We keep getting asked by museums, airports and exhibition halls for advertising that goes to the people. I want a robot for our catalogue that drives itself round a hall carrying a 55-inch transparent OLED touch screen upright (active picture 1,206.5 x 687.7 mm), visible from both faces with as little frame round it as possible. Keep it under 2 m tall and 750 mm wide over everything, and let it turn on the spot in a 1.2 m corridor. It should do 1 m/s, take 5 degree ramps and 10 mm door sills, and run 7 hours on a charge. Weight target is 113.5 kg, so two people can still push it into a van.

The public will lean on it. It has to stand a 160 N shove from the side at 1.7 m, a 100 N hand on the glass at 1.5 m and 200 N on top of the base, and we want to set 60 kg of goods on the base. Drinks will get spilled on it. It needs a stop button (IEC 60947-5-1) on each side and at the back. It must back into our existing dock: spring contacts 129 and 154 mm above the floor, infrared beacon at 98 mm, 43.2 V at up to 5 A. Venue staff must be able to change the battery on the spot, without lifting or tipping the robot.

We'll build about 120 a year. It's a premium product, so stability and looks come before cost, but cost still counts. We're a sheet-metal shop that builds service robots: no money for steel moulds, and two fitters put each one together.

## Design

**What the tall screen asks of the base**

The hardest line in the brief is the side shove: 160 N at 1.7 m is 272 N m, on a machine at most 750 mm wide. The parts add up to about 129 kg, or 1,270 N, so the tipping line must lie more than 0.21 m from the centre of mass. The ramp sets the drive, and ramp and sills together decide how the wheels are hung.

**Edge first**

The touch film and panel are 731 mm wide and the glass round them is 777 mm. Across the direction of travel, the glass alone would break the 750 mm limit. I turn the screen lengthwise, so it travels edge first and shows a face to each side. The base is then 927 x 646 mm over its dock contacts. With the drive axle near mid-length, the farthest corner sweeps a circle of 1,064 mm.

**Keeping the drive wheels on the floor without springs**

Two drive wheels and four casters on a rigid frame would fail at the foot of a 5 degree ramp. With the front casters touching 297 mm ahead of the axle and the rear ones 340 mm behind, the drive wheels would hang 297 x tan 5° x 340/637 = 14 mm in the air.

Sprung drive wheels cure that but spoil the side push. If springs put 60% of the weight on the drive wheels, the casters keep about 510 N at 0.2 m. That is 100 N m, so the screen starts to lean at about 60 N.

Instead, a rocker on each side joins the drive wheel to the front caster, and the rear casters are fixed to the floor plate. The pivot lies 48 mm ahead of the axle, which puts about 60% of the weight on the drive wheels. It swings 5 degrees each way, giving 16 mm between drive wheels and casters. Sideways it does not yield. Measured sideways, the tipping line runs 0.23 m from the centre of mass with the casters at their worst: 1,270 x 0.23 = 292 N m against 272 on the treads' outer edges, but only 158 x 1.7 = 269 N m on their middles.

**Rocker and pivot**

The carrier is 6061 bar, 40 x 80 mm, milled to clamp the motor shaft's flats. A 10 mm S355 arm reaches forward to the caster. If the same shove comes from behind while the front casters are swung ahead, they take at most 272/0.347/2 = 392 N each. At 219 mm from the carrier's edge that bends the 40 x 10 mm arm to 129 MPa, before any impact or goods in front, which must be worked in.

Both carriers swing on one cross shaft with 20 mm journals. The whole laden weight on the outer edge of one tyre gives 1,850 N x 124 mm = 230 N m at the shoulder, or 290 MPa. That calls for quenched and tempered 42CrMo4. The 0.8 mm root radius about doubles it locally, so fatigue is still to be calculated. Flanged PTFE-lined bushes carry the swing, polyurethane buffers and rubber pads end it.

**Drive**

With 60 kg aboard, a 5 degree ramp pulls back with 189 x 9.81 x sin 5° = 162 N, or 6.9 N m a wheel. Rolling resistance brings it to about 8.4 N m. I buy 170 mm hub motors rated 8.5 N m and 25.5 peak, without gearing; 674 degrees a second is 1 m/s. Each has a spring-applied brake of 10 N m that holds the laden robot on the ramp. On a 10 mm sill a drive wheel carrying about 590 N needs 590 x 0.040 = 24 N m, close to the peak.

**Holding glass by two edges**

A full frame would spoil the view. A bottom channel alone is too soft: 100 N at 1.5 m is 111 N m at deck height, which a rubber channel 39 mm deep could hold only with a couple of 2.8 kN. So the glass stands in a channel and is also clamped along its rear edge in a column. The top and front edges stay free.

The column is a 6063 extrusion, 67 x 66 mm with its cover. The two dies, for column and cover, cost little beside a mould, and the section brings the clamp jaw, screw ports and cover hook with it. The side shove puts 160 x 1.385 = 222 N m at its foot; the closed box alone would see about 43 MPa.

Panel and touch film lie between a 4 mm cover glass and a 3 mm back glass, with a poured resin border, so the clamps load neither. The stack is 9.55 mm thick. It beds on solid rubber, and an 8 mm sponge opposite, squeezed by 31%, takes the tolerances.

**Frame, skin and nose**

A 5 mm floor plate, two 3 mm side frames, two bulkheads and a 5 mm top plate form a box under the column. They are laser cut from S235; tabs in slots place the side frames and bulkheads to within 1 mm for welding. The skin is 1.5 mm DC01 strip, rolled to the outline and welded shut at one seam. It holds about 3 mm over its length, so it gets 4.5 mm of room round the floor plate and 9 mm holes in its tabs.

The nose slopes in several directions at once and covers the antenna, so it is vacuum-formed ABS over a simple tool. Above it a slot lets the lidar see 265 degrees. A depth camera looks ahead through the nose.

The deck is one 3 mm aluminium sheet lapping over the rim, so spills run off outside. It sits on ten magnets, and eight props help to carry people's weight, down to the top plate.

**Energy, dock and wiring**

Mean draw is 135 W, with the panel at 45 of its 70 W and driving half the time. A 38.4 V, 25 Ah pack holds 960 Wh, enough for 7.1 hours. Two nickel-plated brass bars meet the dock's contacts, and blocking diodes keep them from being live. The three stop buttons cut the drive supply and drop the brakes; computers and screen stay on. In the skin they would sit less than 385 mm above the floor, so people would have to stoop, and the column is too shallow for them inside. One housing of 1.5 mm aluminium behind the column carries all three about 1 m up, facing left, right and back.

Motor cables hang in slack loops, because they move with the rockers. The cables of screen and stop buttons climb inside the column. The motor driver sits on an aluminium belly plate that takes its heat.

**Building and servicing**

Frame first, then pivot shaft, rockers and motors, then the shell lowered over them. Lidar, belly plate, top plate, nose, camera and battery follow, then column and screen. Rim and deck come down over the top of the screen, then the stop housing is screwed to the column, and the hatch goes on last. The deck passes over the column, so the housing comes off before it, by two screws and a plug that is not drawn yet. Lidar, nose, camera and belly plate come out with the robot on its wheels. The 9 kg battery slides out on the left once a magnetic hatch, two plugs and one thumb screw are off; the hatch needs a suction cup.

**Check against the brief**

- Screen: met. Both faces of the 1,206.5 x 687.7 mm picture are clear, and only the foot and the rear edge are held.
- Height, width, turning: met, at 1,775 mm of 2,000, 646 of 750 and 1,064 of 1,200.
- Weight: missed, about 129 kg against 113.5. The back glass alone is 8.35 kg; rockers and brakes add more. Lighter, it would tip sooner, so I ask the buyer: can two people manage this and the kilos added below?
- Speed: met, 1 m/s.
- Ramp: to be tested. With 60 kg aboard each wheel needs an estimated 8.4 N m of its rated 8.5; the weight added below will take a little of the peak, so the motors' heating needs a sum.
- Sills: forwards, 10 mm laden is to be tested, as it takes 24 of the motors' 25.5 N m. With the added weight their size must be worked out again. Backwards it is missed, at an estimated 6 mm, so the software must take sills nose first, and I ask the buyer: is the way into every dock flat?
- Side shove: missed at worst, and to be tested. It tips at an estimated 170 to 185 N on the treads' outer edges, depending on where the casters point, but at 158 to 173 N if the treads carry on their middles. Wheels and base must spread by 40 mm a side, to 726 mm and a 1,109 mm turning circle, for 1,270 x 0.040/1.7 = 30 N more. None of the changes still to come is in the model below yet; stance and rockers hold up its release.
- Hand on the glass, 200 N on the base: to be tested.
- 60 kg on the deck: missed at the front. Goods centred more than 0.23 m ahead of the pivot (589 N x 0.23 m = 135 N m) rock the robot 5 degrees onto its buffers. The pivot must move forward; how far has to be worked out, as it costs grip and side stability. Elsewhere to be tested.
- Seven hours: 7.1 on paper, missed once the pack has lost 2%; to be tested with an aged pack. At the panel's full 70 W it is 960/160 = 6 hours, so the buyer must say how bright it runs. To last down to 80% it must have at least 135 x 7/0.8/38.4 = 31 Ah, about a quarter more pack than the tray takes, so its room has to be checked.
- Spills: to be tested. The base is open below and has no IP rating.
- Stop buttons: placed as asked, left, right and rear, 956 to 1,044 mm above the floor. Their maker must still certify them to IEC 60947-5-1.
- Dock: contacts and receivers are at the given heights; docking is to be tested, as is filling the pack through the diodes at 43.2 V and 5 A. The rear stop button reaches 19 mm farther back than the contacts, so I ask the buyer whether dock and wall leave it room.
- Battery change: met, 165 x 98 mm through an opening of 174 x 110; to be checked for the bigger pack.
- Cost: not costed; parts, dies and fitting hours have to be added up. Nothing needs a steel mould, but two fitters need a hoist for the 25 kg screen.

The rockers have a price. An estimated 135 N m forward, about 85 N at 1.7 m with the brakes on, lifts the rear casters and rocks the body 5 degrees onto its buffers. It should not fall: 1,270 N at 0.355 m from the front casters is 451 N m against 272. But lean, impact and goods lower that, so it must be tested, and people will notice. Dampers on the rockers must slow that drop; their force and stroke have to be worked out once the pivot has its new place. They resist the same swing at a ramp's foot and on a sill, which takes weight off the drive wheels, so the software makes the robot creep there, and its grip must be tested.

design.py (build123d, millimetres) builds the pieces and their assembly, and ends with product, the parts list, where each made piece names the folder of its shop programs. Its other words: bodies: what moves as one, the first standing still; joins: how the copies of a body hold; joints: a tree, each at 0 in the pose drawn; stops: copies that meet at the end of a range; rolls: how it runs on the floor; cables: drawn only; order: each copy with the way it comes from, and how far; show: about six seconds of the product at work; along: threaded on before the wire is fixed; carries: the load of its use; yearly: how many are made in a year; spec: the ratings, loads, sizes and flows of such a product; drives: what moves each axis. Part 1 of 3:

FILE: design.py
"""Mobile advertising robot: a 55-inch transparent OLED on a base with two drive wheels on rockers and four casters.
x runs to the rear, y to the robot's right, z up; the origin is on the floor under the drive axle."""
import math
from collections import namedtuple

from build123d import *


SIDES = LEFT, RIGHT = -1, 1
UP, DOWN, FORE, AFT, PORT, STARBOARD = (0, 0, 1), (0, 0, -1), (-1, 0, 0), (1, 0, 0), (0, -1, 0), (0, 1, 0)
BASE = (Align.CENTER, Align.CENTER, Align.MIN)
HUNG = (Align.CENTER, Align.CENTER, Align.MAX)
CLEAR = {3: 3.4, 4: 4.5, 5: 5.5, 6: 6.6, 8: 9}  # clearance holes, ISO 273
CLINCH = {5: (6.4, 8.7, 2), 6: (8.7, 11, 4)}  # shank, body, height
WASHER = {4: (9, 4.3, 0.8), 5: (15, 5.3, 2), 8: (28, 9, 3)}  # outside, bore, thickness
WAVE_T = 0.5
STANDOFF_D = 7.1
FOOT_TIP = 0.42  # radius of a rubber foot's tip, for each mm across its base
STUD_FOOT_D, STUD_FOOT, STUD_ROOM = 5.5, 1, 6.5  # flange of an ISO 13918 M4 weld stud, and the hole over it

# Body
HEIGHT = 1775
HALF_L, HALF_W = 460, 323
CORNER_R, FRONT_R = 78, 1350
LAND = 3  # flat between two rolled radii
SKIN = 1.5
SEAM = 0.2
WELD_ROOM = 4.5  # between the welded shell, which holds +-3 over its length, and the floor plate
SKIRT_Z, LIP_Z, NOSE_Z, SLOT_Z, SHELL_Z, RIM_Z = 62, 98, 157, 226, 323, 343.5
SLOT_END_X, SLOT_KNEE_X, SLOT_BLEND_R = -68, -105, 60
SEAM_X = SLOT_END_X - SEAM / 2  # shell, neck and rim are welded shut here, on the right, and ground flush
PILLAR_X, PILLAR_ROOT_X, PILLAR_Y = -352, -330, 34
NECK_IN, RING_IN, LIGHT_IN, LIGHT_T = 15, 22, 6, 3
LIGHT_FRONT_X, LIGHT_REAR_X, LIGHT_END_Y = -288, 308, 164
LIGHT_H = RIM_Z - SHELL_Z - 0.5  # play under the rim
LIGHT_Z = SHELL_Z + LIGHT_H / 2
LIGHT_FEEDS = [(x, s) for x in (-305, 325) for s in SIDES]
SIDE_POSTS = [(x, s * 289) for x in (-330, -110, 110, 340) for s in SIDES]
FRONT_POSTS = [(-421, s * 110) for s in SIDES]
POSTS = SIDE_POSTS + FRONT_POSTS
POST_L, POT_D, POT_H, DECK_T = 35, 10, 4, 3
STRIKE_D, STRIKE_H, STRIKE_T = 14, 3, 1  # steel cups under the deck locate it on its magnets
UNDER_DECK_Z = RIM_Z + SKIN + POST_L + POT_H + STRIKE_T
DECK_Z = UNDER_DECK_Z + DECK_T
DECK_GAP, SEAL_T, SEAL_W, SEAL_SQUEEZE = 2, 4, 16, 1  # a seal under the deck hugs glass and column
STOP_Z, STOP_PITCH, STOP_HALF_H, STOP_SCREW, STOP_DEPTH, STOP_IN = 1000, 44, 64, 72, 34, 16  # housing behind the column: left button on top, right one below
STOP_WIRE_IN, STOP_WIRE_Y, STOP_WIRE_Z = 22, 18.8, 985  # its cable climbs in the column's closed box and leaves at the rear
BUTTON_HOLE, POWER_HOLE, BARREL = 22.3, 19.2, 28  # IEC 60947-5-1; 19 mm push button
HATCH_X, HATCH_Z, HATCH_L, HATCH_H, HATCH_R = 196.5, 220, 213, 120, 8
HATCH_MAGNETS = [(i * 96, k * 40) for i in SIDES for k in SIDES]

# Rear face
RECESS_Y, RECESS_Z, RECESS_W, RECESS_H, BOX_DEPTH = 135, 240, 150, 78, 27
SOCKET_Z, SOCKET_W, SOCKET_H = 227, 68, 46
POWER_Y = RECESS_Y
REAR_FRAME_T = 4
PANEL_STUDS = [(y, RECESS_Z + k * 48) for y in (-215, 36) for k in SIDES]
SPEAKER_PITCH = 67
GRILLE_Z, GRILLE_L, GRILLE_W, GRILLE_PITCH = 226, 140, 2.5, 6.5
CONTACT_Z, CONTACT_PITCH, CONTACT_L, CONTACT_W, CONTACT_T, CONTACT_R = 141.5, 25, 94, 19, 14, 6
CONTACT_SCREW, CONTACT_THREAD = 28, 8.5
TERMINAL_L, TERMINAL_ROOM, LUG_T, LUG_L, LUG_D = 10, 9, 0.8, 16, 4.4  # the charging current passes through metal only
INSULATOR_L, INSULATOR_W, INSULATOR_T, COLLAR, POCKET_FLOOR, INSULATOR_STUD = 140, 52, 10.5, 1.6, 5, 60
EYE_Y, EYE_Z = 17.5, 98
SERVICE_Y, SERVICE_Z, SERVICE_STUD = -165, 161, 42
SERVICE_PORTS = [(-26, 3, 6, 6), (-17, 0, 8, 4), (25, 0, 8, 14)]  # y, z, width, height

# Nose and sensors
NOSE_T, NOSE_FOOT_IN, NOSE_R, NOSE_TIP_X, POD_DRAFT = 2.4, 3, 3, -104, 8
NOSE_GAP, LIP_GAP = 3, 2  # from the slot wall, and over the shell's lip: the nose laps over it and is free to grow
NOTCH = [(-425, 105), (-384, 174), (-471, 246)]  # pod corner, root, mouth
WINDOW_Z, WINDOW_W, WINDOW_H, WINDOW_R = 132, 98, 26, 11
POD_POST, WING_POST = (-345, 80), (-200, 275)  # the outer ones stand under the slope, and pass the rockers as the nose slides out
NOSE_POSTS = [(x, s * y) for x, y in (POD_POST, WING_POST) for s in SIDES]
WING_POST_H = HALF_W - NOSE_FOOT_IN - NOSE_T * (math.sqrt(2) - 1) - WING_POST[1]
NOSE_POST_D, NOSE_PILOT, NOSE_PILOT_DEPTH = 20, 3.3, 18
CAMERA_DEPTH, CAMERA_PITCH, CAMERA_FEET = 25, 45, [(-368, s * 18) for s in SIDES]
CAMERA_WAY_X, CAMERA_WAY_L, CAMERA_WAY_W = -399, 42, 102  # it comes out through the floor
LIDAR_X, LIDAR_Z, LIDAR_BASE, LIDAR_BASE_H, LIDAR_D, LIDAR_HEAD_H, LIDAR_PITCH = -396, 252, 66, 45, 60, 44, 44
LIDAR_STUD_X, LIDAR_STUD, BRACKET_T = 20, 54, 2

# Frame
FLOOR_Z, FLOOR_T, FLOOR_IN = 90, 5, SKIN + WELD_ROOM
BED_Z = FLOOR_Z + FLOOR_T
FRAME_T, FRAME_Y, FRAME_Z, FRAME_FLANGE = 3, 123, 299, 30
FRAME_TOE_X, FRAME_TOE_Z, FRAME_FRONT_X, FRAME_REAR_X = -360, 140, -222, 388
FRAME_TABS, TAB_L = (-150, 200), 40
BULKHEADS = (-214, 380)
TOP_T, TOP_FRONT_X, TOP_REAR_X, TOP_HALF_W = 5, -400, 432, 160
TOP_Z = FRAME_Z + TOP_T
FLANGE_Y, TOP_HOLE = 141, 7
TOP_SCREWS = [(x, s * FLANGE_Y) for x in (-200, 10, 310, 362) for s in SIDES]
PROPS = [(x, s * y) for x, y in ((-175, FLANGE_Y), (110, FLANGE_Y), (288, FLANGE_Y), (418, 90)) for s in SIDES]  # under the deck, where people lean on it
PROP_L = 70
BAY_X, BAY_L, BAY_W, BELLY_LAP, BELLY_W, BELLY_T = -48, 316, 214, 12, 288, 6  # with driver, contactor and fan it is 55 high, and slides out under the skirt
BELLY_SCREWS = [(x, s * 135) for x in (-190, -75, 95) for s in SIDES]
MOTOR_WAY_L, MOTOR_WAY_W, MOTOR_WAY_H = 28, 80, 45
HAND_X, HAND_Z, HAND_L, HAND_H = -140, 225, 110, 100  # a hand reaches the driver's plugs
RISERS, RISER_D = [(68, s * 84) for s in SIDES], 60  # cables rise through grommets
WAY_Z, WAY_H = 131, 44  # and cross the side frames over edge trim
WALL_WAY_Y, WALL_WAY_Z = (87, 228), FRAME_TOE_Z + 6  # side frames, rockers and cables pass the slot wall under the nose
SHELL_TAB_T, SHELL_TAB_REACH, SHELL_TAB_HOLE = 2, 32, 9  # the hole takes up 2 mm each way
WALL_TAB_Y, SIDE_TAB_X, REAR_TAB_Y, LIP_TAB_X = 255, 365, 228, -335
BATTERY_L, BATTERY_W, BATTERY_H, BATTERY_Z = 165, 340, 98, 171
BATTERY_PLUG, BMS_PLUG = (57, 64), (15, 80)
HANDLE_X, HANDLE_Z, HANDLE_L, HANDLE_OUT, HANDLE_T = 24, 40, 96, 36, 8
GLIDE_X, GLIDE_W, GLIDE_L, GLIDE_T, BATTERY_PLAY = 60, 20, 330, 2, 0.5  # the pack slides on slick strips, with play at each side
TRAY_T, TRAY_WALL, STRAP_X, STRAP_Y, STRAP_W, STRAP_T, STRAP_LAP = 2, 32, -58, -190, 48, 3, 35
TRAY_Z = BATTERY_Z - GLIDE_T - TRAY_T
LINER_T, SQUEEZE = 3, 0.5  # 40 Shore rubber, and what a pad or rib of it gives as fitted
PAD_GAP = LINER_T - SQUEEZE
TRAY_L = BATTERY_L + 2 * (BATTERY_PLAY + GLIDE_T + TRAY_T)
FAN_X, FAN_PITCH, FAN_H = -162, 71.5, 25  # 80 mm fan
BOARD_AT, BOARD_L, BOARD_W, BOARD_T, BOARD_RISE = (190, -256), 160, 100, 1.6, 10
BOARD_HOLES = [(i * 74, s * 44) for i in SIDES for s in SIDES]
PLUGS = {"battery": (66, 24), "socket": (66, 0), "dock": (66, -24), "display": (40, 40), "computers": (20, 40), "coil": (-8, 42), "fan": (-24, 42),
         "link": (-44, 42), "brake": (-60, 42), "stop": (-56, -42), "lights": (-38, -42), "button": (8, -42), "eyes": (-14, -42)}

# Running gear
WHEEL_D, WHEEL_W, RIM_D, WHEEL_Y = 170, 64, 152, 254
AXLE_Z = WHEEL_D / 2
FRONT_CASTER, REAR_CASTER = (-322, 218), (315, 158)
CASTERS = [(x, s * y) for x, y in (FRONT_CASTER, REAR_CASTER) for s in SIDES]
CASTER_D, CASTER_W, CASTER_TRAIL, CASTER_PLATE_T = 70, 42, 25, 3
CASTER_HOLES = [(i * 26, s * 26) for i in SIDES for s in SIDES]
HUB_SCREW_R, HUB_DOME_R, HUB_DOME, HUB_DISH_R, HUB_DISH = 70, 66, 8, 42, 5
ARCH_L, ARCH_W, ARCH_H, ARCH_T, ARCH_FOOT, ARCH_SKIRT = WHEEL_D + 16, WHEEL_W + HUB_DOME + 10, 100, 1, 17, 54
ARCH_Y = WHEEL_Y + HUB_DOME / 2
ARCH_HOLES = [(i * (ARCH_L / 2 + 10), s * 22) for i in SIDES for s in SIDES]

# Suspension: on each side a rocker joins the drive wheel to the front caster. Its levers put about 60% of the weight on the drive wheels, whatever is
# aboard and however the floor lies, and it does not yield when the robot is pushed from the side
SHAFT_D, SHAFT_FLATS, SHAFT_BORE = 16, 12, 7.5  # hub motor shaft
BRAKE_D = 94
PIVOT_X, PIVOT_Z, ROCK = -48, 142, 5  # degrees each way: 16 mm between drive wheel and casters; the foot or the crest of a 5 degree ramp takes 14
CARRIER_Y, CARRIER_W, CARRIER_H, CARRIER_FRONT_X, CARRIER_REAR_X = 184, 40, 80, -128, 104
LEG_L, LEG_H, SEAT_DEPTH, CARRIER_THREAD, SEAT_PLAY, LEAD_IN = 56, 34, 5, 16, 0.2, 0.5
CARRIER_Z = AXLE_Z + SHAFT_FLATS / 2 - SEAT_DEPTH
STEP_Z = CARRIER_Z + LEG_H
CAP_T, CAP_SCREWS = 20, [(i * 18, s * 10) for i in SIDES for s in SIDES]
ARM_T, ARM_KNEE_X, ARM_HEEL_X, ARM_SCREWS = 10, -150, -250, [(x, s * 10) for x in (-76, -116) for s in SIDES]
ARM_Z = STEP_Z - ARM_T
CASTER_BLOCK, CASTER_WAY, ARM_WAY_X, ROCKER_ROOM = 70, 116, -195, 4
CASTER_WAY_AHEAD = 12  # room for a wheel that is swung ahead while the rocker lies on its buffer
PIVOT_D, JOURNAL_D, JOURNAL_PLAY, JOURNAL_R, END_PLAY, PIVOT_THREAD = 25, 20, 0.04, 0.8, 0.6, 20  # the end play allows for the carrier's extruded width
BUSH_D, BUSH_L, BUSH_FLANGE, BUSH_FLANGE_T = 23, 16.5, 30, 1.5  # ISO 3547 flanged bush, pressed into an H7 bore
SHOULDER_Y, PIVOT_END_Y = (CARRIER_Y + i * (CARRIER_W / 2 + BUSH_FLANGE_T + END_PLAY / 2) for i in SIDES)
SUPPORT_L, SUPPORT_T, SUPPORT_BOSS, SUPPORT_PITCH, SUPPORT_LUG = 25, 10, 40, 56, 20  # flanged shaft support SHF25
SUPPORT_SCREW = (18.5, 17)
BUFFER_D, BUFFER_H, BUFFER_STUD, BUMP_PAD_T = 25, 12, 5, 5  # the hard buffers under the carriers' tails carry the body when it rocks forward

# Screen and column
GLASS_T, GLASS_FRONT_X, GLASS_REAR_X = 4, -393, 384
PANEL_X, PANEL_Z, PANEL_H, PANEL_T, FILM_T = -372, 550, 1207, 1.5, 0.3
BACK_T, BOND_T = 3, 0.25  # film and panel are laminated between the cover glass and a back glass, with three bond lines
CORE_T = FILM_T + PANEL_T + 3 * BOND_T
STACK_T = GLASS_T + CORE_T + BACK_T
CORE_Y = STACK_T / 2 - GLASS_T
FILM_Y = CORE_Y - BOND_T
PANEL_Y = FILM_Y - FILM_T - BOND_T
BOND_YS = (CORE_Y, FILM_Y - FILM_T, PANEL_Y - PANEL_T)
# The glass is bedded on solid rubber, which hardly gives; the sponge opposite is squeezed by 31% and takes every tolerance.
# That asks 1.9 kN of each clamp screw, and 3.5 kN with 1.2 mm more in the stack
BED_SQUEEZE, SPONGE_T, CLAMP_GAP = 0.1, 8, 18
JAW_Y = STACK_T / 2 + LINER_T - BED_SQUEEZE
BAR_FACE_Y = JAW_Y - CLAMP_GAP
COLUMN_X, COLUMN_L, COLUMN_W, COLUMN_WALL, COVER_T, COLUMN_CAP_T = 360, 67, 66, 4, 2, 4
PANEL_W = COLUMN_X - 1 - PANEL_X
FOOT_T, FOOT_X, FOOT_L, FOOT_W = 10, 383, 98, 124
SHIM_D, SHIM_T = 20, 1  # peeled until the column stands parallel to the glass's edge
FOOT_Z = TOP_Z + SHIM_T
COLUMN_Z = FOOT_Z + FOOT_T
COLUMN_H = HEIGHT - COLUMN_CAP_T - COLUMN_Z
FOOT_BOLTS = [(x, s * 48) for x in (347, 417) for s in SIDES]
FOOT_PORTS = [(8, 25), (59, 25), (59, -23)]  # from the column's front face
CAP_PORTS, COVER_PORTS = [(33, 26.5), (59, -10.5)], [(6.5, -26.5), (43, -26.5)]
FOOT_BOSS, CAP_BOSS, HOOK_L, HOOK_PLAY, COVER_RIB = 16, 9, 3, 0.3, 2.5
FOOT_THREAD, CAP_THREAD, CAP_SINK, PIN_D = 28, 11, 9.2, 3
EDGE_BOARD_W, TAIL_W, TAPE_W, TAPE_T, TAPE_Y = 20, 50, 12, 1.6, -13  # the panel's edge boards are taped to the column's rear bosses
TAPE_X = COLUMN_X + COLUMN_L - FOOT_BOSS
EDGE_BOARD_X = TAPE_X - TAPE_T - BOARD_T
BAR_X, BAR_W, BAR_T, BAR_L, CLAMP_X = 382.5, 40, 5, 1420, 393
CLAMP_ZS = [400 + k * 222 for k in range(7)]
TAIL_ZS = [(a + b) / 2 + k * 40 for a, b in zip(CLAMP_ZS[1:], CLAMP_ZS[2:]) for k in SIDES]
LINER_W, PAD_H, PAD_RIB = 25, 70, 8
LINER_X = COLUMN_X + LINER_W / 2
HEEL_W, HEEL_H, JAW_RIB_X, JAW_RIB_W = 16, 40, 392, 24  # the bar is screwed down on blocks that reach its rear edge
HEEL_X = BAR_X + (BAR_W - HEEL_W) / 2
ANGLE_X, ANGLE_L, ANGLE_T, ANGLE_FOOT, CHANNEL_BED = -34, 718, 3, 45, 3
ANGLE_FEET, ANGLE_FOOT_Y = (-330, -110, 110, 330), 32
ANGLE_BOLTS, ANGLE_BOLT_Z = (-300, -150, 0, 150, 300), 330
SILL_T, SILL_H, CHANNEL_WALL, CHANNEL_LIP, CHANNEL_RIBS = 15, 35, 2, 2, (8, 22, 36)
CHANNEL_TOP = UNDER_DECK_Z - SEAL_T
GLASS_Z = TOP_Z + SILL_H + CHANNEL_BED

# Bought electrical units: place, case, fixing holes and sockets (place on the case, way out)
Unit = namedtuple("Unit", "at size holes sockets")
EAR_T, SOCKET_OUT = 2, 5
DRIVER = Unit((-26, 0, FLOOR_Z), (150, 96, 32), [(i * 82, s * 30) for i in SIDES for s in SIDES],
              {"left": ((26, -38, 32), UP), "right": ((26, 38, 32), UP), "plus": ((64, -20, 32), UP), "minus": ((75, -4, 20), AFT), "can": ((64, 22, 32), UP),
               "stop": ((64, 1, 32), UP), "resistor": ((-64, 20, 32), UP)})
RESISTOR = Unit((-78, 72, FLOOR_Z), (50, 30, 16), [(i * 31, 0) for i in SIDES], {"leads": ((-12, 0, 16), UP)})
CONTACTOR = Unit((84, -66, FLOOR_Z), (36, 50, 44), [(0, s * 32) for s in SIDES], {"in": ((18, -15, 38), AFT), "out": ((0, 15, 44), UP), "coil": ((18, 12, 20), AFT)})
GYRO = Unit((86, 70, FLOOR_Z), (32, 36, 16), [(0, s * 25) for s in SIDES], {"data": ((0, 0, 16), UP)})
BREAKER = Unit((312, -250, BED_Z), (44, 56, 34), [(0, s * 35) for s in SIDES], {"in": ((12, 15, 34), UP), "out": ((-12, 15, 34), UP), "tap": ((-12, -15, 34), UP)})
CONVERTERS = [Unit((x, 235, BED_Z), (70, 62, 32), [(0, s * 38) for s in SIDES],
                   {"in": ((-22, -31, 22), PORT), "out": ((22, -31, 22), PORT), "second": ((-10, -15, 32), UP), "third": ((10, -15, 32), UP)}) for x in (150, 235)]
COMPUTER = Unit((-83, -104, TOP_Z), (146, 104, 48), [(i * 79, 0) for i in SIDES],
                {**{name: ((73, y, z), AFT) for name, y, z in (("board", -22, 16), ("can", 22, 16), ("gyro", 38, 16), ("battery", -38, 36), ("lan", 22, 36), ("power", 38, 36))},
                 "lidar": ((-73, -22, 36), FORE), "camera": ((-73, -22, 16), FORE)})
ROUTER = Unit((205, 102, TOP_Z), (100, 76, 24), [(i * 57, 0) for i in SIDES],
              {**{name: ((x, -20, 24), UP) for name, x in (("computer", -36), ("player", -18), ("aerial", 0))}, "power": ((30, 20, 24), UP)})
AERIAL = Unit((-325, 142, BED_Z), (64, 26, 14), [(i * 39, 0) for i in SIDES], {"lead": ((20, 0, 14), UP)})
CARD_RISE = 10
PLAYER = Unit((-85, 105, TOP_Z + CARD_RISE), (146, 100, BOARD_T), [(i * 67, s * 44) for i in SIDES for s in SIDES],
              {name: ((68, y, 7), AFT) for name, y in (("hdmi", -33), ("touch", -20), ("sound", -7), ("usb", 6), ("lan", 19), ("power", 32))})
SCALER = Unit((205, -105, TOP_Z + CARD_RISE), PLAYER.size, PLAYER.holes, {"hdmi": ((-68, 25, 7), FORE), "power": ((-68, 8, 7), FORE), "panel": ((68, 30, 7), AFT)})
CARRIER_CARDS = {"timing": (955, 170), "touch": (733, 90)}  # height and length on the clamp bar
UPPER_PLUG_Z = 1120  # on the panel's upper edge board
TIE_Z, TIE_OUT = 560, 8  # it takes the weight of the column's cables off their plugs


# ---------------------------------------------------------------- helpers

def corner_angle(land):
    """Half the angle of the front arc, which leaves room for the land and the corner."""
    reach = math.hypot(FRONT_R - CORNER_R, land)
    return math.degrees(math.asin((HALF_W - CORNER_R) / reach) - math.atan2(land, FRONT_R - CORNER_R))


def plan(inset, land=LAND):
    """The body's outline seen from above, drawn in by inset."""
    angle, r = corner_angle(land), CORNER_R - inset
    with BuildSketch() as outline:
        with BuildLine():
            edge = JernArc((inset - HALF_L, 0), (0, -1), FRONT_R - inset, angle)
            if land:
                edge = Line(edge @ 1, edge @ 1 + (edge % 1) * land)
            corner = JernArc(edge @ 1, edge % 1, r, 90 - angle)
            side = Line(corner @ 1, (HALF_L - CORNER_R, inset - HALF_W))
            rear = JernArc(side @ 1, (1, 0), r, 90)
            Line(rear @ 1, (HALF_L - inset, 0))
            mirror(about=Plane.XZ)
        make_face()
    return outline.sketch


def band(inset, t, x0=-HALF_L, x1=HALF_L, y0=-HALF_W):
    """A wall along the outline, between x0 and x1 and right of y0."""
    with BuildSketch() as wall:
        add(plan(inset))
        add(plan(inset + t), mode=Mode.SUBTRACT)
        with Locations((x0, y0)):
            Rectangle(x1 - x0, 3 * HALF_W, align=Align.MIN, mode=Mode.INTERSECT)
    return wall.sketch


def bent(corners, t, radii, plane=Plane.XY):
    """Section of a bent sheet. The metal lies left of the corners; radii are the inside ones."""
    points = [Vector(*c) for c in corners]
    ways = [(b - a).normalized() for a, b in zip(points, points[1:])]
    normals = [Vector(-w.Y, w.X) for w in ways]
    mitres = [normals[0], *((a + b) / (1 + a.dot(b)) for a, b in zip(normals, normals[1:])), normals[-1]]
    others = [p + m * t for p, m in zip(points, mitres)]
    turns_left = [a.cross(b).Z > 0 for a, b in zip(ways, ways[1:])]
    radii = radii if isinstance(radii, list) else [radii] * len(turns_left)
    with BuildSketch(plane) as section:
        with BuildLine():
            Polyline(*points, *others[::-1], close=True)
        make_face()
        for point, other, left, r in zip(points[1:], others[1:], turns_left, radii):
            fillet(section.vertices().sort_by_distance(point)[0], r + t * left)
            fillet(section.vertices().sort_by_distance(other)[0], r + t * (not left))
    return section.sketch


def circles(points, d, mode=Mode.SUBTRACT):
    with Locations(*points):
        Circle(d / 2, mode=mode)


def window(at, w, h, r=0, mode=Mode.SUBTRACT):
    with Locations(at):
        RectangleRounded(w, h, r, mode=mode) if r else Rectangle(w, h, mode=mode)


def mirrored(half):
    """A row of points on the right side, continued on the left."""
    return half + [(x, -y) for x, y in half[::-1]]


def place(x, y, z, way=UP):
    """A place whose own z points that way."""
    turn = {UP: (0, 0, 0), DOWN: (180, 0, 0), PORT: (90, 0, 0), STARBOARD: (-90, 0, 0), AFT: (0, 90, 90), FORE: (0, -90, -90)}[way]
    return Location((x, y, z), turn)


def sideways(side):
    return (0, side, 0)


# The lidar sees 265 of its 270 degrees past this wall
SLOT_LINE = [(SLOT_END_X, HALF_W), (SLOT_KNEE_X, HALF_W), (PILLAR_ROOT_X, PILLAR_Y), (PILLAR_X, PILLAR_Y)]
SLOT_RADII = [SLOT_BLEND_R - SKIN, SKIN, SKIN, SKIN, SKIN, SLOT_BLEND_R - SKIN]
WALL_ANGLE = math.degrees(math.atan2(HALF_W - PILLAR_Y, SLOT_KNEE_X - PILLAR_ROOT_X))


def on_wall(y, side, behind=0):
    """The point of the slot wall's face at that distance from the centre line, or a point behind it."""
    a = math.radians(WALL_ANGLE)
    return PILLAR_ROOT_X + (y - PILLAR_Y) / math.tan(a) + behind * math.sin(a), side * (y - behind * math.cos(a))


SHELL_TABS = [*[(on_wall(WALL_TAB_Y, s, SKIN), s * (WALL_ANGLE + 90)) for s in SIDES], *[((SIDE_TAB_X, s * (HALF_W - SKIN)), s * 90) for s in SIDES],
              *[((HALF_L - SKIN, s * REAR_TAB_Y), 0) for s in SIDES]]


# ---------------------------------------------------------------- shell: DC01 sheet, welded, white powder

def hoop(inset, height):
    """A strip rolled to the outline, with its butt seam."""
    with BuildPart() as strip:
        with BuildSketch():
            add(band(inset, SKIN))
            window((SEAM_X, HALF_W), SEAM, CORNER_R)
        extrude(amount=height)
    return strip.part


def make_shell():
    with BuildPart() as shell:
        with Locations((0, 0, SKIRT_Z)):
            add(hoop(0, SHELL_Z - SKIRT_Z))
        with BuildSketch(Plane.XZ):  # lidar slot
            with Locations((SLOT_END_X, LIP_Z)):
                Rectangle(HALF_L, SLOT_Z - LIP_Z, align=(Align.MAX, Align.MIN))
            with Locations((NOSE_TIP_X + NOSE_GAP, BED_Z - LIP_GAP)):  # the nose's edge completes the lip
                Rectangle(HALF_L, NOSE_Z - BED_Z, align=(Align.MAX, Align.MIN))
        extrude(amount=HALF_W, both=True, mode=Mode.SUBTRACT)
        with BuildSketch(Plane.XZ):
            window((HATCH_X, HATCH_Z), HATCH_L, HATCH_H, HATCH_R, Mode.ADD)
        extrude(amount=HALF_W, mode=Mode.SUBTRACT)
        with BuildSketch(Plane.YZ):  # rear face
            for side in SIDES:
                window((side * RECESS_Y, RECESS_Z), RECESS_W, RECESS_H, 1.5, Mode.ADD)
                with Locations((0, CONTACT_Z + side * CONTACT_PITCH / 2)):
                    SlotOverall(CONTACT_L + 2 * COLLAR + 0.6, CONTACT_W + 2 * COLLAR + 0.6)
                circles([(side * EYE_Y, EYE_Z)], BUTTON_HOLE, Mode.ADD)
            window((0, SOCKET_Z), SOCKET_W, SOCKET_H, 1.5, Mode.ADD)
            for y, z, w, h in SERVICE_PORTS:
                window((SERVICE_Y + y, SERVICE_Z + z), w, h, 1, Mode.ADD)
        extrude(amount=HALF_L, mode=Mode.SUBTRACT)
    return shell.part


def make_slot_wall():
    with BuildPart() as wall:
        extrude(bent(mirrored(SLOT_LINE), SKIN, SLOT_RADII), SLOT_Z - LIP_Z, dir=UP)
        length = (WALL_WAY_Y[1] - WALL_WAY_Y[0]) / math.sin(math.radians(WALL_ANGLE))
        with Locations(*[Location(on_wall(sum(WALL_WAY_Y) / 2, s), s * WALL_ANGLE) for s in SIDES]):
            Box(length, 10, 2 * (WALL_WAY_Z - LIP_Z), mode=Mode.SUBTRACT)
    return wall.part


def make_ceiling():
    lap = 8
    with BuildPart() as ceiling:
        with BuildSketch():
            add(plan(SKIN))
            Polygon(*mirrored([(-HALF_L, HALF_W), (SLOT_END_X, HALF_W), (SLOT_END_X, HALF_W - 1.5 * lap), (SLOT_KNEE_X, HALF_W - 1.5 * lap),
                               (PILLAR_ROOT_X + lap, PILLAR_Y - lap / 2)])[::-1], align=None, mode=Mode.INTERSECT)
            window((LIDAR_X, 0), LIDAR_BASE + 2, LIDAR_BASE + 2, 4)
            window((LIDAR_X + LIDAR_BASE / 2, 0), 14, 16, 2)  # its socket passes, so that it comes out downward
            circles([(LIDAR_X + i * LIDAR_STUD_X, s * LIDAR_STUD) for i in SIDES for s in SIDES], 4)
        extrude(amount=SKIN)
    return ceiling.part


def ring(hole):
    """A flat ring inside the outline, with an ear for each post."""
    with BuildPart() as plate:
        with BuildSketch():
            add(band(SKIN, RING_IN - SKIN))
            for x, y in SIDE_POSTS:
                window((x, y + math.copysign(6, y)), 28, 36, 10, Mode.ADD)
            for x, y in FRONT_POSTS:
                window((x - 6, y), 36, 28, 10, Mode.ADD)
            circles(POSTS, hole)
        extrude(amount=SKIN)
    return plate.part


def make_ledge():
    return ring(STANDOFF_D)


def make_rim_ring():
    return ring(CLEAR[4])


def make_neck():
    with BuildPart() as neck:
        add(hoop(NECK_IN, RIM_Z - SHELL_Z))
        with Locations(*[place(x, s * (HALF_W - NECK_IN), LIGHT_Z - SHELL_Z, sideways(s)) for x, s in LIGHT_FEEDS]):
            Hole(4.5, SKIN)
    return neck.part


def make_rim():
    return hoop(0, UNDER_DECK_Z - RIM_Z)


def screen_footprint(room, r):
    """Glass and column seen from above, with that room all round."""
    column, glass = COLUMN_W / 2 + room, STACK_T / 2 + room
    with BuildSketch() as footprint:
        Polygon(*mirrored([(COLUMN_X + COLUMN_L + room, column), (COLUMN_X - room, column), (COLUMN_X - room, glass), (GLASS_FRONT_X - room, glass)]), align=None)
        fillet(footprint.vertices(), r)
    return footprint.sketch


def make_deck():
    """One sheet without a seam; it laps over the rim, so that a spill runs off outside."""
    with BuildPart() as deck:
        with BuildSketch():
            add(plan(0))
            add(screen_footprint(DECK_GAP, 3), mode=Mode.SUBTRACT)
        extrude(amount=DECK_T)
    return deck.part


def make_deck_seal():
    """Self-adhesive closed-cell EPDM sponge, in one ring"""
    with BuildPart() as seal:
        with BuildSketch():
            add(screen_footprint(SEAL_W, 5))
            add(screen_footprint(-SEAL_SQUEEZE, 0.5), mode=Mode.SUBTRACT)
        extrude(amount=SEAL_T)
    return seal.part


def make_stop_housing():
    """A bent strip with two cheeks, welded and ground flush. z = 0 on the column's rear, +y up."""
    half, end = COLUMN_W / 2, STOP_SCREW + 6
    with BuildPart() as housing:
        extrude(bent([(-end, 0), (-STOP_HALF_H, 0), (-STOP_HALF_H, STOP_DEPTH), (STOP_HALF_H, STOP_DEPTH), (STOP_HALF_H, 0), (end, 0)], SKIN, SKIN, Plane.YZ), half, both=True)
        with Locations(*[(s * (half - SKIN / 2), 0, 0) for s in SIDES]):
            Box(SKIN, 2 * STOP_HALF_H + 1, STOP_DEPTH + 0.5, align=BASE)
        with Locations(place(-half, STOP_PITCH, STOP_IN, FORE), place(half, -STOP_PITCH, STOP_IN, AFT), place(0, 0, STOP_DEPTH + SKIN)):
            Hole(BUTTON_HOLE / 2, 2 * SKIN)
        with Locations(*[(0, k * STOP_SCREW, SKIN) for k in SIDES]):
            Hole(CLEAR[4] / 2, 2 * SKIN)
    return housing.part


def make_switch_box():
    """Its floor's face is z = 0; the four walls rise to the shell."""
    w, h, rise, relief = RECESS_W / 2, RECESS_H / 2, BOX_DEPTH - SKIN, SKIN + 1
    with BuildPart() as box:
        extrude(bent([(w, rise), (w, 0), (-w, 0), (-w, rise)], SKIN, SKIN, Plane.XZ), h - relief, both=True)
        extrude(bent([(h, rise), (h, 0), (-h, 0), (-h, rise)], SKIN, SKIN, Plane.YZ), w - relief, both=True)
        with BuildSketch():
            circles([(POWER_Y - RECESS_Y, 0)], POWER_HOLE, Mode.ADD)
        extrude(amount=-SKIN, mode=Mode.SUBTRACT)
    return box.part


def rear_blank(hole):
    (y0, z0), (y1, z1) = PANEL_STUDS[0], PANEL_STUDS[-1]
    window(((y0 + y1) / 2, RECESS_Z), y1 - y0 + 20, z1 - z0 + 18, 5, Mode.ADD)
    circles(PANEL_STUDS, hole)


def make_rear_frame():
    with BuildPart() as frame:
        with BuildSketch():
            rear_blank(STUD_ROOM)
            window((-RECESS_Y, RECESS_Z), RECESS_W, RECESS_H, 1.5)
            window((0, SOCKET_Z), SOCKET_W, SOCKET_H, 1.5)
        extrude(amount=REAR_FRAME_T)
    return frame.part


def make_rear_panel():
    with BuildPart() as panel:
        with BuildSketch():
            rear_blank(CLEAR[4])
            with Locations((-RECESS_Y, GRILLE_Z)), GridLocations(0, GRILLE_PITCH, 1, 4):  # speaker grille
                SlotOverall(GRILLE_L, GRILLE_W, mode=Mode.SUBTRACT)
            circles([(-RECESS_Y, RECESS_Z + k * SPEAKER_PITCH / 2) for k in SIDES], CLEAR[3])
            circles([(0, SOCKET_Z)], BUTTON_HOLE)
        extrude(amount=SKIN)
    return panel.part


def make_hatch():
    with BuildPart() as hatch:
        with BuildSketch():
            RectangleRounded(HATCH_L - 2, HATCH_H - 2, HATCH_R - 1)
        extrude(amount=SKIN)
    return hatch.part


def make_hatch_frame():
    with BuildPart() as frame:
        with BuildSketch():
            RectangleRounded(HATCH_L + 20, HATCH_H + 20, HATCH_R)
            window((0, 0), TRAY_L, HATCH_H - 10, 3)
            circles(HATCH_MAGNETS, 10.3)
        extrude(amount=FRAME_T)
    return frame.part


def make_shell_tab():
    with BuildPart() as tab:
        extrude(bent([(-SHELL_TAB_REACH - 10, 0), (0, 0), (0, 28)], SHELL_TAB_T, SHELL_TAB_T, Plane.XZ), 15, both=True)
        with Locations((-SHELL_TAB_REACH, 0, SHELL_TAB_T)):
            Hole(SHELL_TAB_HOLE / 2)
    return tab.part


def front_light(inset, t, short=0):
    return band(inset, t, x1=LIGHT_FRONT_X - short, y0=LIGHT_END_Y + short)


def rear_light(inset, t, short=0):
    return band(inset, t, x0=LIGHT_REAR_X + short, y0=LIGHT_END_Y + short)


def make_front_diffuser():
    angle = math.degrees(math.asin(LIGHT_END_Y / FRONT_R))
    with BuildPart() as diffuser:
        extrude(front_light(LIGHT_IN, LIGHT_T), LIGHT_H / 2, both=True)
        split(bisect_by=Plane((FRONT_R - HALF_L, 0, 0), z_dir=Vector(0, 1, 0).rotate(Axis.Z, -angle - 0.1)))  # square end
    return diffuser.part


def make_rear_diffuser():
    with BuildPart() as diffuser:
        extrude(rear_light(LIGHT_IN, LIGHT_T), LIGHT_H / 2, both=True)
    return diffuser.part


def led_strip(section):
    with BuildPart() as strip:
        extrude(section(NECK_IN - 2.5, 2.5, 6), 5, both=True)
    return strip.part


# ---------------------------------------------------------------- nose: vacuum-formed ABS

def nose_form(out):
    """The shape over which the nose is drawn (out = 0), or the nose's outside (out = its wall); z = 0 is the floor plate."""
    top, under = NOSE_Z - BED_Z - NOSE_T + out, NOSE_T - out
    lean = math.radians(POD_DRAFT)
    with BuildPart() as form:
        extrude(plan(NOSE_FOOT_IN + under * math.sqrt(2) - NOSE_T, land=0), top, dir=UP, taper=45)
        with BuildSketch(Plane.XY.offset(top)) as notch:
            Polygon(*mirrored(NOTCH + [(-HALF_L - 60, NOTCH[-1][1])]), align=None)
            offset(amount=under / math.cos(lean) + (top - NOSE_T) * math.tan(lean), kind=Kind.INTERSECTION)
            corners = notch.vertices().group_by(lambda v: round(abs(v.Y)))
            fillet(corners[0], NOSE_R + out + 1)
            fillet(notch.vertices().group_by(Axis.X)[-1], 14 - out)
        extrude(amount=-top, taper=POD_DRAFT, mode=Mode.SUBTRACT)
        crests = form.edges().filter_by(lambda e: e.center().Z > top - 0.01)
        flanks = form.edges().filter_by(lambda e: e.geom_type not in (GeomType.LINE, GeomType.CIRCLE) and e.bounding_box().size.Z > top / 2)
        fillet(crests + flanks, NOSE_R + out)
    return form.part


def nose_outline():
    """What the router leaves: out to the body's outline, and clear of the slot wall."""
    with BuildSketch() as outline:
        add(plan(0, land=0))
        with BuildSketch(mode=Mode.SUBTRACT) as behind:
            Polygon(*mirrored([(HALF_L, HALF_W)] + SLOT_LINE[1:]), align=None)
            fillet(behind.vertices().filter_by(lambda v: v.X == PILLAR_X), 2 * SKIN)
            fillet(behind.vertices().filter_by(lambda v: v.X == SLOT_KNEE_X), SLOT_BLEND_R)
            offset(amount=NOSE_GAP)
        with Locations((NOSE_TIP_X, 0)):
            Rectangle(HALF_L, 2 * HALF_W, align=(Align.MAX, Align.CENTER), mode=Mode.INTERSECT)
    return outline.sketch


def make_nose():
    with BuildPart() as nose:
        add(nose_form(NOSE_T))
        extrude(plan(-NOSE_T, land=0), NOSE_T, dir=UP)
        add(nose_form(0), mode=Mode.SUBTRACT)
        extrude(nose_outline(), NOSE_Z, dir=UP, mode=Mode.INTERSECT)
        with BuildSketch(Plane.YZ.offset(NOTCH[1][0])):
            window((0, WINDOW_Z - BED_Z), WINDOW_W, WINDOW_H, WINDOW_R, Mode.ADD)
        extrude(amount=-HALF_L, mode=Mode.SUBTRACT)
    return nose.part


def make_nose_post():
    with BuildPart() as post:
        Cylinder(NOSE_POST_D / 2, NOSE_Z - NOSE_T - BED_Z, align=BASE)
        chamfer(post.edges().filter_by(GeomType.CIRCLE).sort_by(Axis.Z)[0], 0.5)
        with Locations(place(0, 0, 0, DOWN)):
            Hole(NOSE_PILOT / 2, NOSE_PILOT_DEPTH)
    return post.part


def make_wing_post():
    """Its top is mitred to the nose's slope, which falls toward +y."""
    with BuildPart() as post:
        Cylinder(NOSE_POST_D / 2, WING_POST_H + NOSE_POST_D, align=BASE)
        split(bisect_by=Plane((0, 0, WING_POST_H), z_dir=(0, 1, 1)), keep=Keep.BOTTOM)
        Cylinder(NOSE_PILOT / 2, NOSE_PILOT_DEPTH, align=BASE, mode=Mode.SUBTRACT)
        with Locations((0, 0, NOSE_PILOT_DEPTH)):  # the drill's point
            Cone(NOSE_PILOT / 2, 0, 1, align=BASE, mode=Mode.SUBTRACT)
    return post.part


def camera_plane(floor=0):
    """The depth camera's back: it leans with the pod's face."""
    face_x = NOTCH[0][0] + (WINDOW_Z - BED_Z - NOSE_T) * math.tan(math.radians(POD_DRAFT))
    ahead = Vector(FORE).rotate(Axis.Y, POD_DRAFT)
    return Plane(Vector(face_x, 0, WINDOW_Z - floor) - ahead * (CAMERA_DEPTH + 0.5), x_dir=PORT, z_dir=ahead)


def make_camera_bracket():
    back = camera_plane(BED_Z)
    under = -FLOOR_T - BRACKET_T
    heel, head = back.origin + back.y_dir * (under - back.origin.Z) / back.y_dir.Z, back.origin + back.y_dir * 12
    with BuildPart() as bracket:
        extrude(bent([(head.X, head.Z), (heel.X, under), (CAMERA_FEET[0][0] + 9, under)], BRACKET_T, BRACKET_T, Plane.XZ), 30, both=True)
        with Locations(*CAMERA_FEET):
            Hole(CLEAR[4] / 2)
        with Locations(back), GridLocations(CAMERA_PITCH, 0, 2, 1):
            Hole(CLEAR[3] / 2, 2 * BRACKET_T)
    return bracket.part


def make_lidar_bracket():
    rise, leg, foot = LIDAR_Z + BRACKET_T - SLOT_Z - SKIN, LIDAR_BASE / 2 + 3, LIDAR_STUD + 10
    with BuildPart() as bracket:
        extrude(bent([(-foot, 0), (-leg, 0), (-leg, rise - BRACKET_T), (leg, rise - BRACKET_T), (leg, 0), (foot, 0)], BRACKET_T, BRACKET_T, Plane.YZ), 30, both=True)
        with GridLocations(LIDAR_PITCH, LIDAR_PITCH, 2, 2):
            Hole(CLEAR[3] / 2)
        with GridLocations(2 * LIDAR_STUD_X, 2 * LIDAR_STUD, 2, 2):
            Hole(CLEAR[4] / 2)
    return bracket.part


def make_contact():
    with BuildPart() as contact:
        with BuildSketch():
            SlotOverall(CONTACT_L, CONTACT_W)
        extrude(amount=CONTACT_T)
        fillet(contact.edges().group_by(Axis.Z)[-1], CONTACT_R)
        with Locations(place(0, 0, 0, DOWN)), GridLocations(CONTACT_SCREW, 0, 3, 1):  # the middle one takes the terminal post
            Hole(2, CONTACT_THREAD)
            Hole(3.3 / 2, CONTACT_THREAD + 2.5)
    return contact.part


def make_insulator():
    rows = [(0, k * CONTACT_PITCH / 2) for k in SIDES]
    with BuildPart() as insulator:
        Box(INSULATOR_L, INSULATOR_W, INSULATOR_T, align=BASE)
        with BuildSketch(), Locations(*rows):
            SlotOverall(CONTACT_L + 2 * COLLAR, CONTACT_W + 2 * COLLAR)
        extrude(amount=INSULATOR_T + SKIN)
        with BuildSketch(Plane.XY.offset(POCKET_FLOOR)), Locations(*rows):
            SlotOverall(CONTACT_L + SEAT_PLAY, CONTACT_W + SEAT_PLAY)
        extrude(amount=INSULATOR_T, mode=Mode.SUBTRACT)
        chamfer([edge for collar in insulator.faces().group_by(Axis.Z)[-1] for edge in collar.inner_wires().edges()], LEAD_IN)
        with GridLocations(2 * CONTACT_SCREW, CONTACT_PITCH, 2, 2):
            Hole(CLEAR[4] / 2)
        with Locations(*rows):
            Hole(TERMINAL_ROOM / 2)
        with Locations((0, 0, INSULATOR_T)), GridLocations(2 * INSULATOR_STUD, 0, 2, 1):
            CounterBoreHole(CLEAR[4] / 2, STUD_ROOM / 2, 1.5 * STUD_FOOT)
    return insulator.part


# ---------------------------------------------------------------- frame: S235, stitch welded

def shifted(points, x, y):
    return [(x + u, y + v) for u, v in points]


def fixings(*units):
    return [point for unit in units for point in shifted(unit.holes, *unit.at[:2])]


def stop_x(under, top, r, way):
    """Where a round stop of that top and radius stands, ahead of the pivot or behind it, to meet an underside of the rocker at the end of its swing."""
    swing = math.radians(ROCK)
    return PIVOT_X + way * ((PIVOT_Z - top - (PIVOT_Z - under) / math.cos(swing)) / math.tan(swing) - r)


BUFFERS = [(stop_x(STEP_Z, BED_Z + BUFFER_H, BUFFER_D / 2, 1), s * CARRIER_Y) for s in SIDES]
BUMP_PADS = [(stop_x(ARM_Z, BED_Z + BUMP_PAD_T, FOOT_TIP * BUFFER_D, -1), s * CARRIER_Y) for s in SIDES]
SUPPORT_ZS = [PIVOT_Z + k * SUPPORT_PITCH / 2 for k in SIDES]
FAN_HOLES = [(FAN_X + i * FAN_PITCH / 2, s * FAN_PITCH / 2) for i in SIDES for s in SIDES]
TAB_SCREWS = [(x - SHELL_TAB_REACH * math.cos(math.radians(a)), y - SHELL_TAB_REACH * math.sin(math.radians(a))) for (x, y), a in SHELL_TABS]
LIP_SCREWS = [(LIP_TAB_X, s * (HALF_W - SKIN - SHELL_TAB_REACH)) for s in SIDES]
FRONT_CASTER_SCREWS, REAR_CASTER_SCREWS = ([point for at in pair for point in shifted(CASTER_HOLES, *at)] for pair in (CASTERS[:2], CASTERS[2:]))
ARCH_SCREWS = [point for s in SIDES for point in shifted(ARCH_HOLES, 0, s * ARCH_Y)]
FLOOR_UNITS, BELLY_UNITS = [BREAKER, *CONVERTERS, AERIAL], [DRIVER, CONTACTOR, GYRO, RESISTOR]
FLOOR_TAPS = {6: BUFFERS, 5: REAR_CASTER_SCREWS + TAB_SCREWS + LIP_SCREWS + BELLY_SCREWS,
              4: fixings(*FLOOR_UNITS) + CAMERA_FEET + ARCH_SCREWS, 3: shifted(BOARD_HOLES, *BOARD_AT)}
BELLY_TAPS = {4: fixings(*BELLY_UNITS) + FAN_HOLES}
TOP_TAPS = {5: [(ANGLE_X + x, s * ANGLE_FOOT_Y) for s in SIDES for x in ANGLE_FEET], 4: fixings(ROUTER, COMPUTER) + PROPS, 3: fixings(PLAYER, SCALER)}


def arm_outline():
    """The right rocker arm seen from above: its end butts on the carrier's leg, its pad lies over the caster."""
    (x, y), pad, inner, outer = FRONT_CASTER, CASTER_BLOCK / 2, CARRIER_Y - CARRIER_W / 2, CARRIER_Y + CARRIER_W / 2
    with BuildSketch() as outline:
        Polygon((-LEG_L / 2, inner), (-LEG_L / 2, outer), (ARM_KNEE_X, outer), (x + pad, y + pad), (x - pad, y + pad), (x - pad, y - pad), (ARM_HEEL_X, inner), align=None)
        fillet(outline.vertices(), 5)
    return outline.sketch


def arm_ways():
    """Where the arms dip through the floor plate."""
    with BuildSketch() as ways:
        add(arm_outline())
        offset(amount=ROCKER_ROOM)
        with Locations((ARM_WAY_X, 0)):
            Rectangle(HALF_L, 2 * HALF_W, align=(Align.MAX, Align.CENTER), mode=Mode.INTERSECT)
        fillet(ways.vertices().group_by(Axis.X)[-1], 5)
        mirror(about=Plane.XZ)
    return ways.sketch


def make_floor_plate():
    with BuildPart() as plate:
        with BuildSketch():
            add(plan(FLOOR_IN, land=0))
            for side in SIDES:
                window((0, side * ARCH_Y), ARCH_L, ARCH_W, 8)
                window((0, side * (CARRIER_Y + CARRIER_W)), BRAKE_D + 4 * ROCKER_ROOM, CARRIER_W + 2 * ROCKER_ROOM, 4)
                window((0, side * CARRIER_Y), LEG_L + 4 * ROCKER_ROOM, CARRIER_W + 2 * ROCKER_ROOM, 3)
                window((FRONT_CASTER[0] - CASTER_WAY_AHEAD / 2, side * FRONT_CASTER[1]), CASTER_WAY + CASTER_WAY_AHEAD, CASTER_WAY, 30)
                for x in FRAME_TABS:
                    window((x, side * (FRAME_Y - FRAME_T / 2)), TAB_L + 0.4, FLOOR_T)
            add(arm_ways(), mode=Mode.SUBTRACT)
            for x in BULKHEADS:
                window((x, 0), FLOOR_T, TAB_L + 0.4)
            window((HALF_L, 0), 84, 80, 8)  # dock sensors
            window((BAY_X, 0), BAY_L, BAY_W, 2)
            window((0, 0), MOTOR_WAY_L, 2 * CARRIER_Y)  # the motor cables rise with the rockers, so their way is open from the bay to the shafts' ends
            window((CAMERA_WAY_X, 0), CAMERA_WAY_L, CAMERA_WAY_W, 2)
            circles(NOSE_POSTS, 6)  # wide, so that the nose can grow
            for d, points in FLOOR_TAPS.items():
                circles(points, d)
        extrude(amount=FLOOR_T)
    return plate.part

def make_wheel_arch():
    """It keeps what the tyre throws off the electrics. z = 0 on the floor plate, +y outboard; the inboard wall ends above the brake."""
    x, y, relief = ARCH_L / 2, ARCH_W / 2, 2 * ARCH_T
    with BuildPart() as arch:
        extrude(bent([(-x - ARCH_FOOT, 0), (-x, 0), (-x, ARCH_H), (x, ARCH_H), (x, 0), (x + ARCH_FOOT, 0)], ARCH_T, ARCH_T, Plane.XZ), y - relief, both=True)
        extrude(bent([(-y, ARCH_H - ARCH_SKIRT), (-y, ARCH_H), (y, ARCH_H), (y, LEAD_IN)], ARCH_T, ARCH_T, Plane.YZ), x - relief, both=True)
        with Locations(*ARCH_HOLES):
            Hole(5 / 2)
    return arch.part


def make_belly_plate():
    """Aluminium, to take the driver's and the resistor's heat."""
    with BuildPart() as plate:
        with BuildSketch():
            window((BAY_X, 0), BAY_L + 2 * BELLY_LAP, BELLY_W, 10, Mode.ADD)
            for side in SIDES:
                window((0, side * (FRAME_Y - FRAME_T)), MOTOR_WAY_L, MOTOR_WAY_W, 8)
            with Locations((FAN_X, 0)), GridLocations(12, 0, 6, 1):  # air inlet
                SlotOverall(56, 6, rotation=90, mode=Mode.SUBTRACT)
            circles(BELLY_SCREWS, 6)
            circles(BELLY_TAPS[4], 4)
        extrude(amount=BELLY_T)
    return plate.part


def side_frame(side):
    """z = 0 on the floor plate, y = 0 at the web's outer face."""
    high, toe, tab = FRAME_Z - BED_Z, FRAME_TOE_Z - BED_Z, FLOOR_T - 0.5
    with BuildPart() as frame:
        extrude(bent([(FRAME_FLANGE, high), (-FRAME_T, high), (-FRAME_T, -tab)], FRAME_T, FRAME_T, Plane.YZ.offset(FRAME_TOE_X)), FRAME_REAR_X - FRAME_TOE_X, dir=AFT)
        with BuildSketch(Plane.XZ) as web:
            Polygon((FRAME_TOE_X, 0), (FRAME_REAR_X, 0), (FRAME_REAR_X, high), (FRAME_FRONT_X, high), (FRAME_FRONT_X, toe), (FRAME_TOE_X, toe), align=None)
            fillet(web.vertices().sort_by_distance((FRAME_TOE_X, toe))[0], 10)
            for x in FRAME_TABS:
                window((x, 0), TAB_L, 2 * tab, mode=Mode.ADD)
            window((0, 0), 32, 2 * MOTOR_WAY_H, 12)  # motor cable
            circles([(PIVOT_X, PIVOT_Z - BED_Z)], PIVOT_D + 3)
            window((HATCH_X, TRAY_Z - BED_Z + (BATTERY_H + 10) / 2), TRAY_L + 0.6, BATTERY_H + 10, 1.5)
            window((HATCH_X, WAY_Z - BED_Z), TRAY_L, WAY_H, 12)
            window((HAND_X, HAND_Z - BED_Z), HAND_L, HAND_H, 12)
            circles([(PIVOT_X, z - BED_Z) for z in SUPPORT_ZS], CLINCH[6][0])
        extrude(amount=FRAME_FLANGE, both=True, mode=Mode.INTERSECT)
        with Locations(*[(x, y - FRAME_Y, high) for x, y in TOP_SCREWS if y > 0]):
            Hole(CLINCH[6][0] / 2, FRAME_T)
        with Locations(*[(x, y - FRAME_Y, high) for x, y in PROPS if y == FLANGE_Y]):  # room for the props' studs
            Hole(3, FRAME_T)
        if side == LEFT:
            mirror(about=Plane.XZ, mode=Mode.REPLACE)
    return frame.part


def make_left_frame():
    return side_frame(LEFT)


def make_right_frame():
    return side_frame(RIGHT)


def make_bulkhead():
    high = FRAME_Z - BED_Z
    with BuildPart() as bulkhead:
        with BuildSketch():
            window((0, high / 2), 2 * (FRAME_Y - FRAME_T), high, 3, Mode.ADD)
            window((0, 0), TAB_L, 2 * FLOOR_T - 1, mode=Mode.ADD)
            window((0, high / 2), 150, 125, 30)
        extrude(amount=FRAME_T / 2, both=True)
    return bulkhead.part


def make_battery_tray():
    half, end, start = TRAY_L / 2, BATTERY_W / 2 + LINER_T + TRAY_T, STRAP_Y - 12
    with BuildPart() as tray:
        extrude(bent([(-half, TRAY_WALL), (-half, 0), (half, 0), (half, TRAY_WALL)], TRAY_T, TRAY_T, Plane.XZ.offset(-start)), end - 3 * TRAY_T - start, dir=STARBOARD)
        extrude(bent([(0, 0), (end, 0), (end, TRAY_WALL)], TRAY_T, TRAY_T, Plane.YZ), half - 3 * TRAY_T, both=True)  # end stop
        with Locations((STRAP_X, STRAP_Y, 0)):
            Hole(CLINCH[5][0] / 2)
    return tray.part


def make_battery_strap():
    """It shuts the pack in; the thumb screw draws its cushion down on the pack's top."""
    end, top = -BATTERY_W / 2 - BATTERY_PLAY, GLIDE_T + BATTERY_H + PAD_GAP
    with BuildPart() as strap:
        extrude(bent([(STRAP_Y - 10, 0), (end, 0), (end, top), (end + STRAP_LAP, top)], STRAP_T, STRAP_T, Plane.YZ), STRAP_W / 2, both=True)
        with Locations((0, STRAP_Y, 0)):
            Hole(CLEAR[5] / 2)
    return strap.part


def make_top_plate():
    with BuildPart() as plate:
        with BuildSketch() as outline:
            Polygon(*mirrored([(TOP_REAR_X, TOP_HALF_W), (FRAME_FRONT_X, TOP_HALF_W), (TOP_FRONT_X, ANGLE_FOOT + 8)]), align=None)
            fillet(outline.vertices(), 10)
            for side in SIDES:
                window((PLAYER.at[0], side * (PLAYER.at[1] - 5)), 114, 80, 12)
                window((SCALER.at[0], side * (PLAYER.at[1] - 5)), 94, 80, 12)
            circles(RISERS, RISER_D)
            circles(TOP_SCREWS, TOP_HOLE)
            circles(FOOT_BOLTS, 10.5)  # weld nuts' collars
            circles(shifted(FOOT_PORTS, COLUMN_X, 0), 15)  # screw heads under the foot
            for d, points in TOP_TAPS.items():
                circles(points, d)
        extrude(amount=TOP_T)
    return plate.part


def make_power_board():
    with BuildPart() as board:
        with BuildSketch():
            Rectangle(BOARD_L, BOARD_W)
            circles(BOARD_HOLES, 3.2)
        extrude(amount=BOARD_T)
    return board.part


# ---------------------------------------------------------------- suspension

def seat_mouth(block):
    return block.edges().filter_by(Axis.Y).sort_by(lambda e: abs(e.center().X) + abs(e.center().Z))[:2]


def make_carrier():
    """The rocker's hub. z = 0 at the clamp face; the motor shaft's upper flat lies in the seat."""
    middle, length = (CARRIER_FRONT_X + CARRIER_REAR_X) / 2, CARRIER_REAR_X - CARRIER_FRONT_X
    with BuildPart() as carrier:
        with Locations((middle, 0, LEG_H)):
            Box(length, CARRIER_W, CARRIER_H - LEG_H, align=BASE)
        Box(LEG_L, CARRIER_W, LEG_H, align=BASE)
        Box(SHAFT_D + SEAT_PLAY, CARRIER_W, SEAT_DEPTH, align=BASE, mode=Mode.SUBTRACT)
        with Locations(place(PIVOT_X, 0, PIVOT_Z - CARRIER_Z, PORT)):
            Hole(BUSH_D / 2)
        chamfer(carrier.edges().filter_by(GeomType.CIRCLE) + seat_mouth(carrier), LEAD_IN)
        with Locations(*[place(x, y, 0, DOWN) for x, y in CAP_SCREWS], *[place(x, y, LEG_H, DOWN) for x, y in ARM_SCREWS]):
            Cylinder(3, CARRIER_THREAD, align=HUNG, mode=Mode.SUBTRACT)
            Cylinder(2.5, CARRIER_THREAD + 3, align=HUNG, mode=Mode.SUBTRACT)
    return carrier.part


def make_shaft_cap():
    """z = 0 at the clamp face, 2 mm short of the carrier's, so that the screws squeeze the shaft."""
    with BuildPart() as cap:
        Box(LEG_L, CARRIER_W, CAP_T, align=HUNG)
        Box(SHAFT_D + SEAT_PLAY, CARRIER_W, SEAT_DEPTH, align=HUNG, mode=Mode.SUBTRACT)
        chamfer(seat_mouth(cap), LEAD_IN)
        with Locations(*CAP_SCREWS):
            Hole(CLEAR[6] / 2)
    return cap.part


def make_rocker_arm():
    """Drawn for the right side; the left one is the same, turned over."""
    with BuildPart() as arm:
        with BuildSketch():
            add(arm_outline())
            circles(shifted(ARM_SCREWS, 0, CARRIER_Y), CLEAR[6])
            circles(shifted(CASTER_HOLES, *FRONT_CASTER), 5)
        extrude(amount=ARM_T / 2, both=True)
    return arm.part


def make_caster_block():
    """It brings the front caster down through the floor plate."""
    with BuildPart() as block:
        Box(CASTER_BLOCK, CASTER_BLOCK, ARM_Z - FLOOR_Z, align=BASE)
        with Locations(*CASTER_HOLES):
            Hole(CLEAR[5] / 2)
    return block.part


def make_pivot_shaft():
    """Along z. Each rocker runs between a shoulder and an end washer, so its end play does not depend on the welded frame."""
    with BuildPart() as shaft:
        Cylinder(PIVOT_D / 2, 2 * SHOULDER_Y)
        Cylinder((JOURNAL_D - JOURNAL_PLAY) / 2, 2 * PIVOT_END_Y)
        rings = shaft.edges().filter_by(GeomType.CIRCLE).group_by(Axis.Z)
        roots, rims = zip(*(ring.sort_by(SortBy.RADIUS) for ring in rings[1:3]))
        chamfer([*rings[0], *rings[-1], *rims], LEAD_IN)
        fillet(roots, JOURNAL_R)
        with Locations(place(0, 0, -PIVOT_END_Y, DOWN), place(0, 0, PIVOT_END_Y)):
            Hole(4, PIVOT_THREAD)
            Hole(6.8 / 2, PIVOT_THREAD + 4)
    return shaft.part


def tube(outer, bore, length):
    with BuildPart() as piece:
        Cylinder(outer / 2, length, align=BASE)
        Hole(bore / 2)
    return piece.part
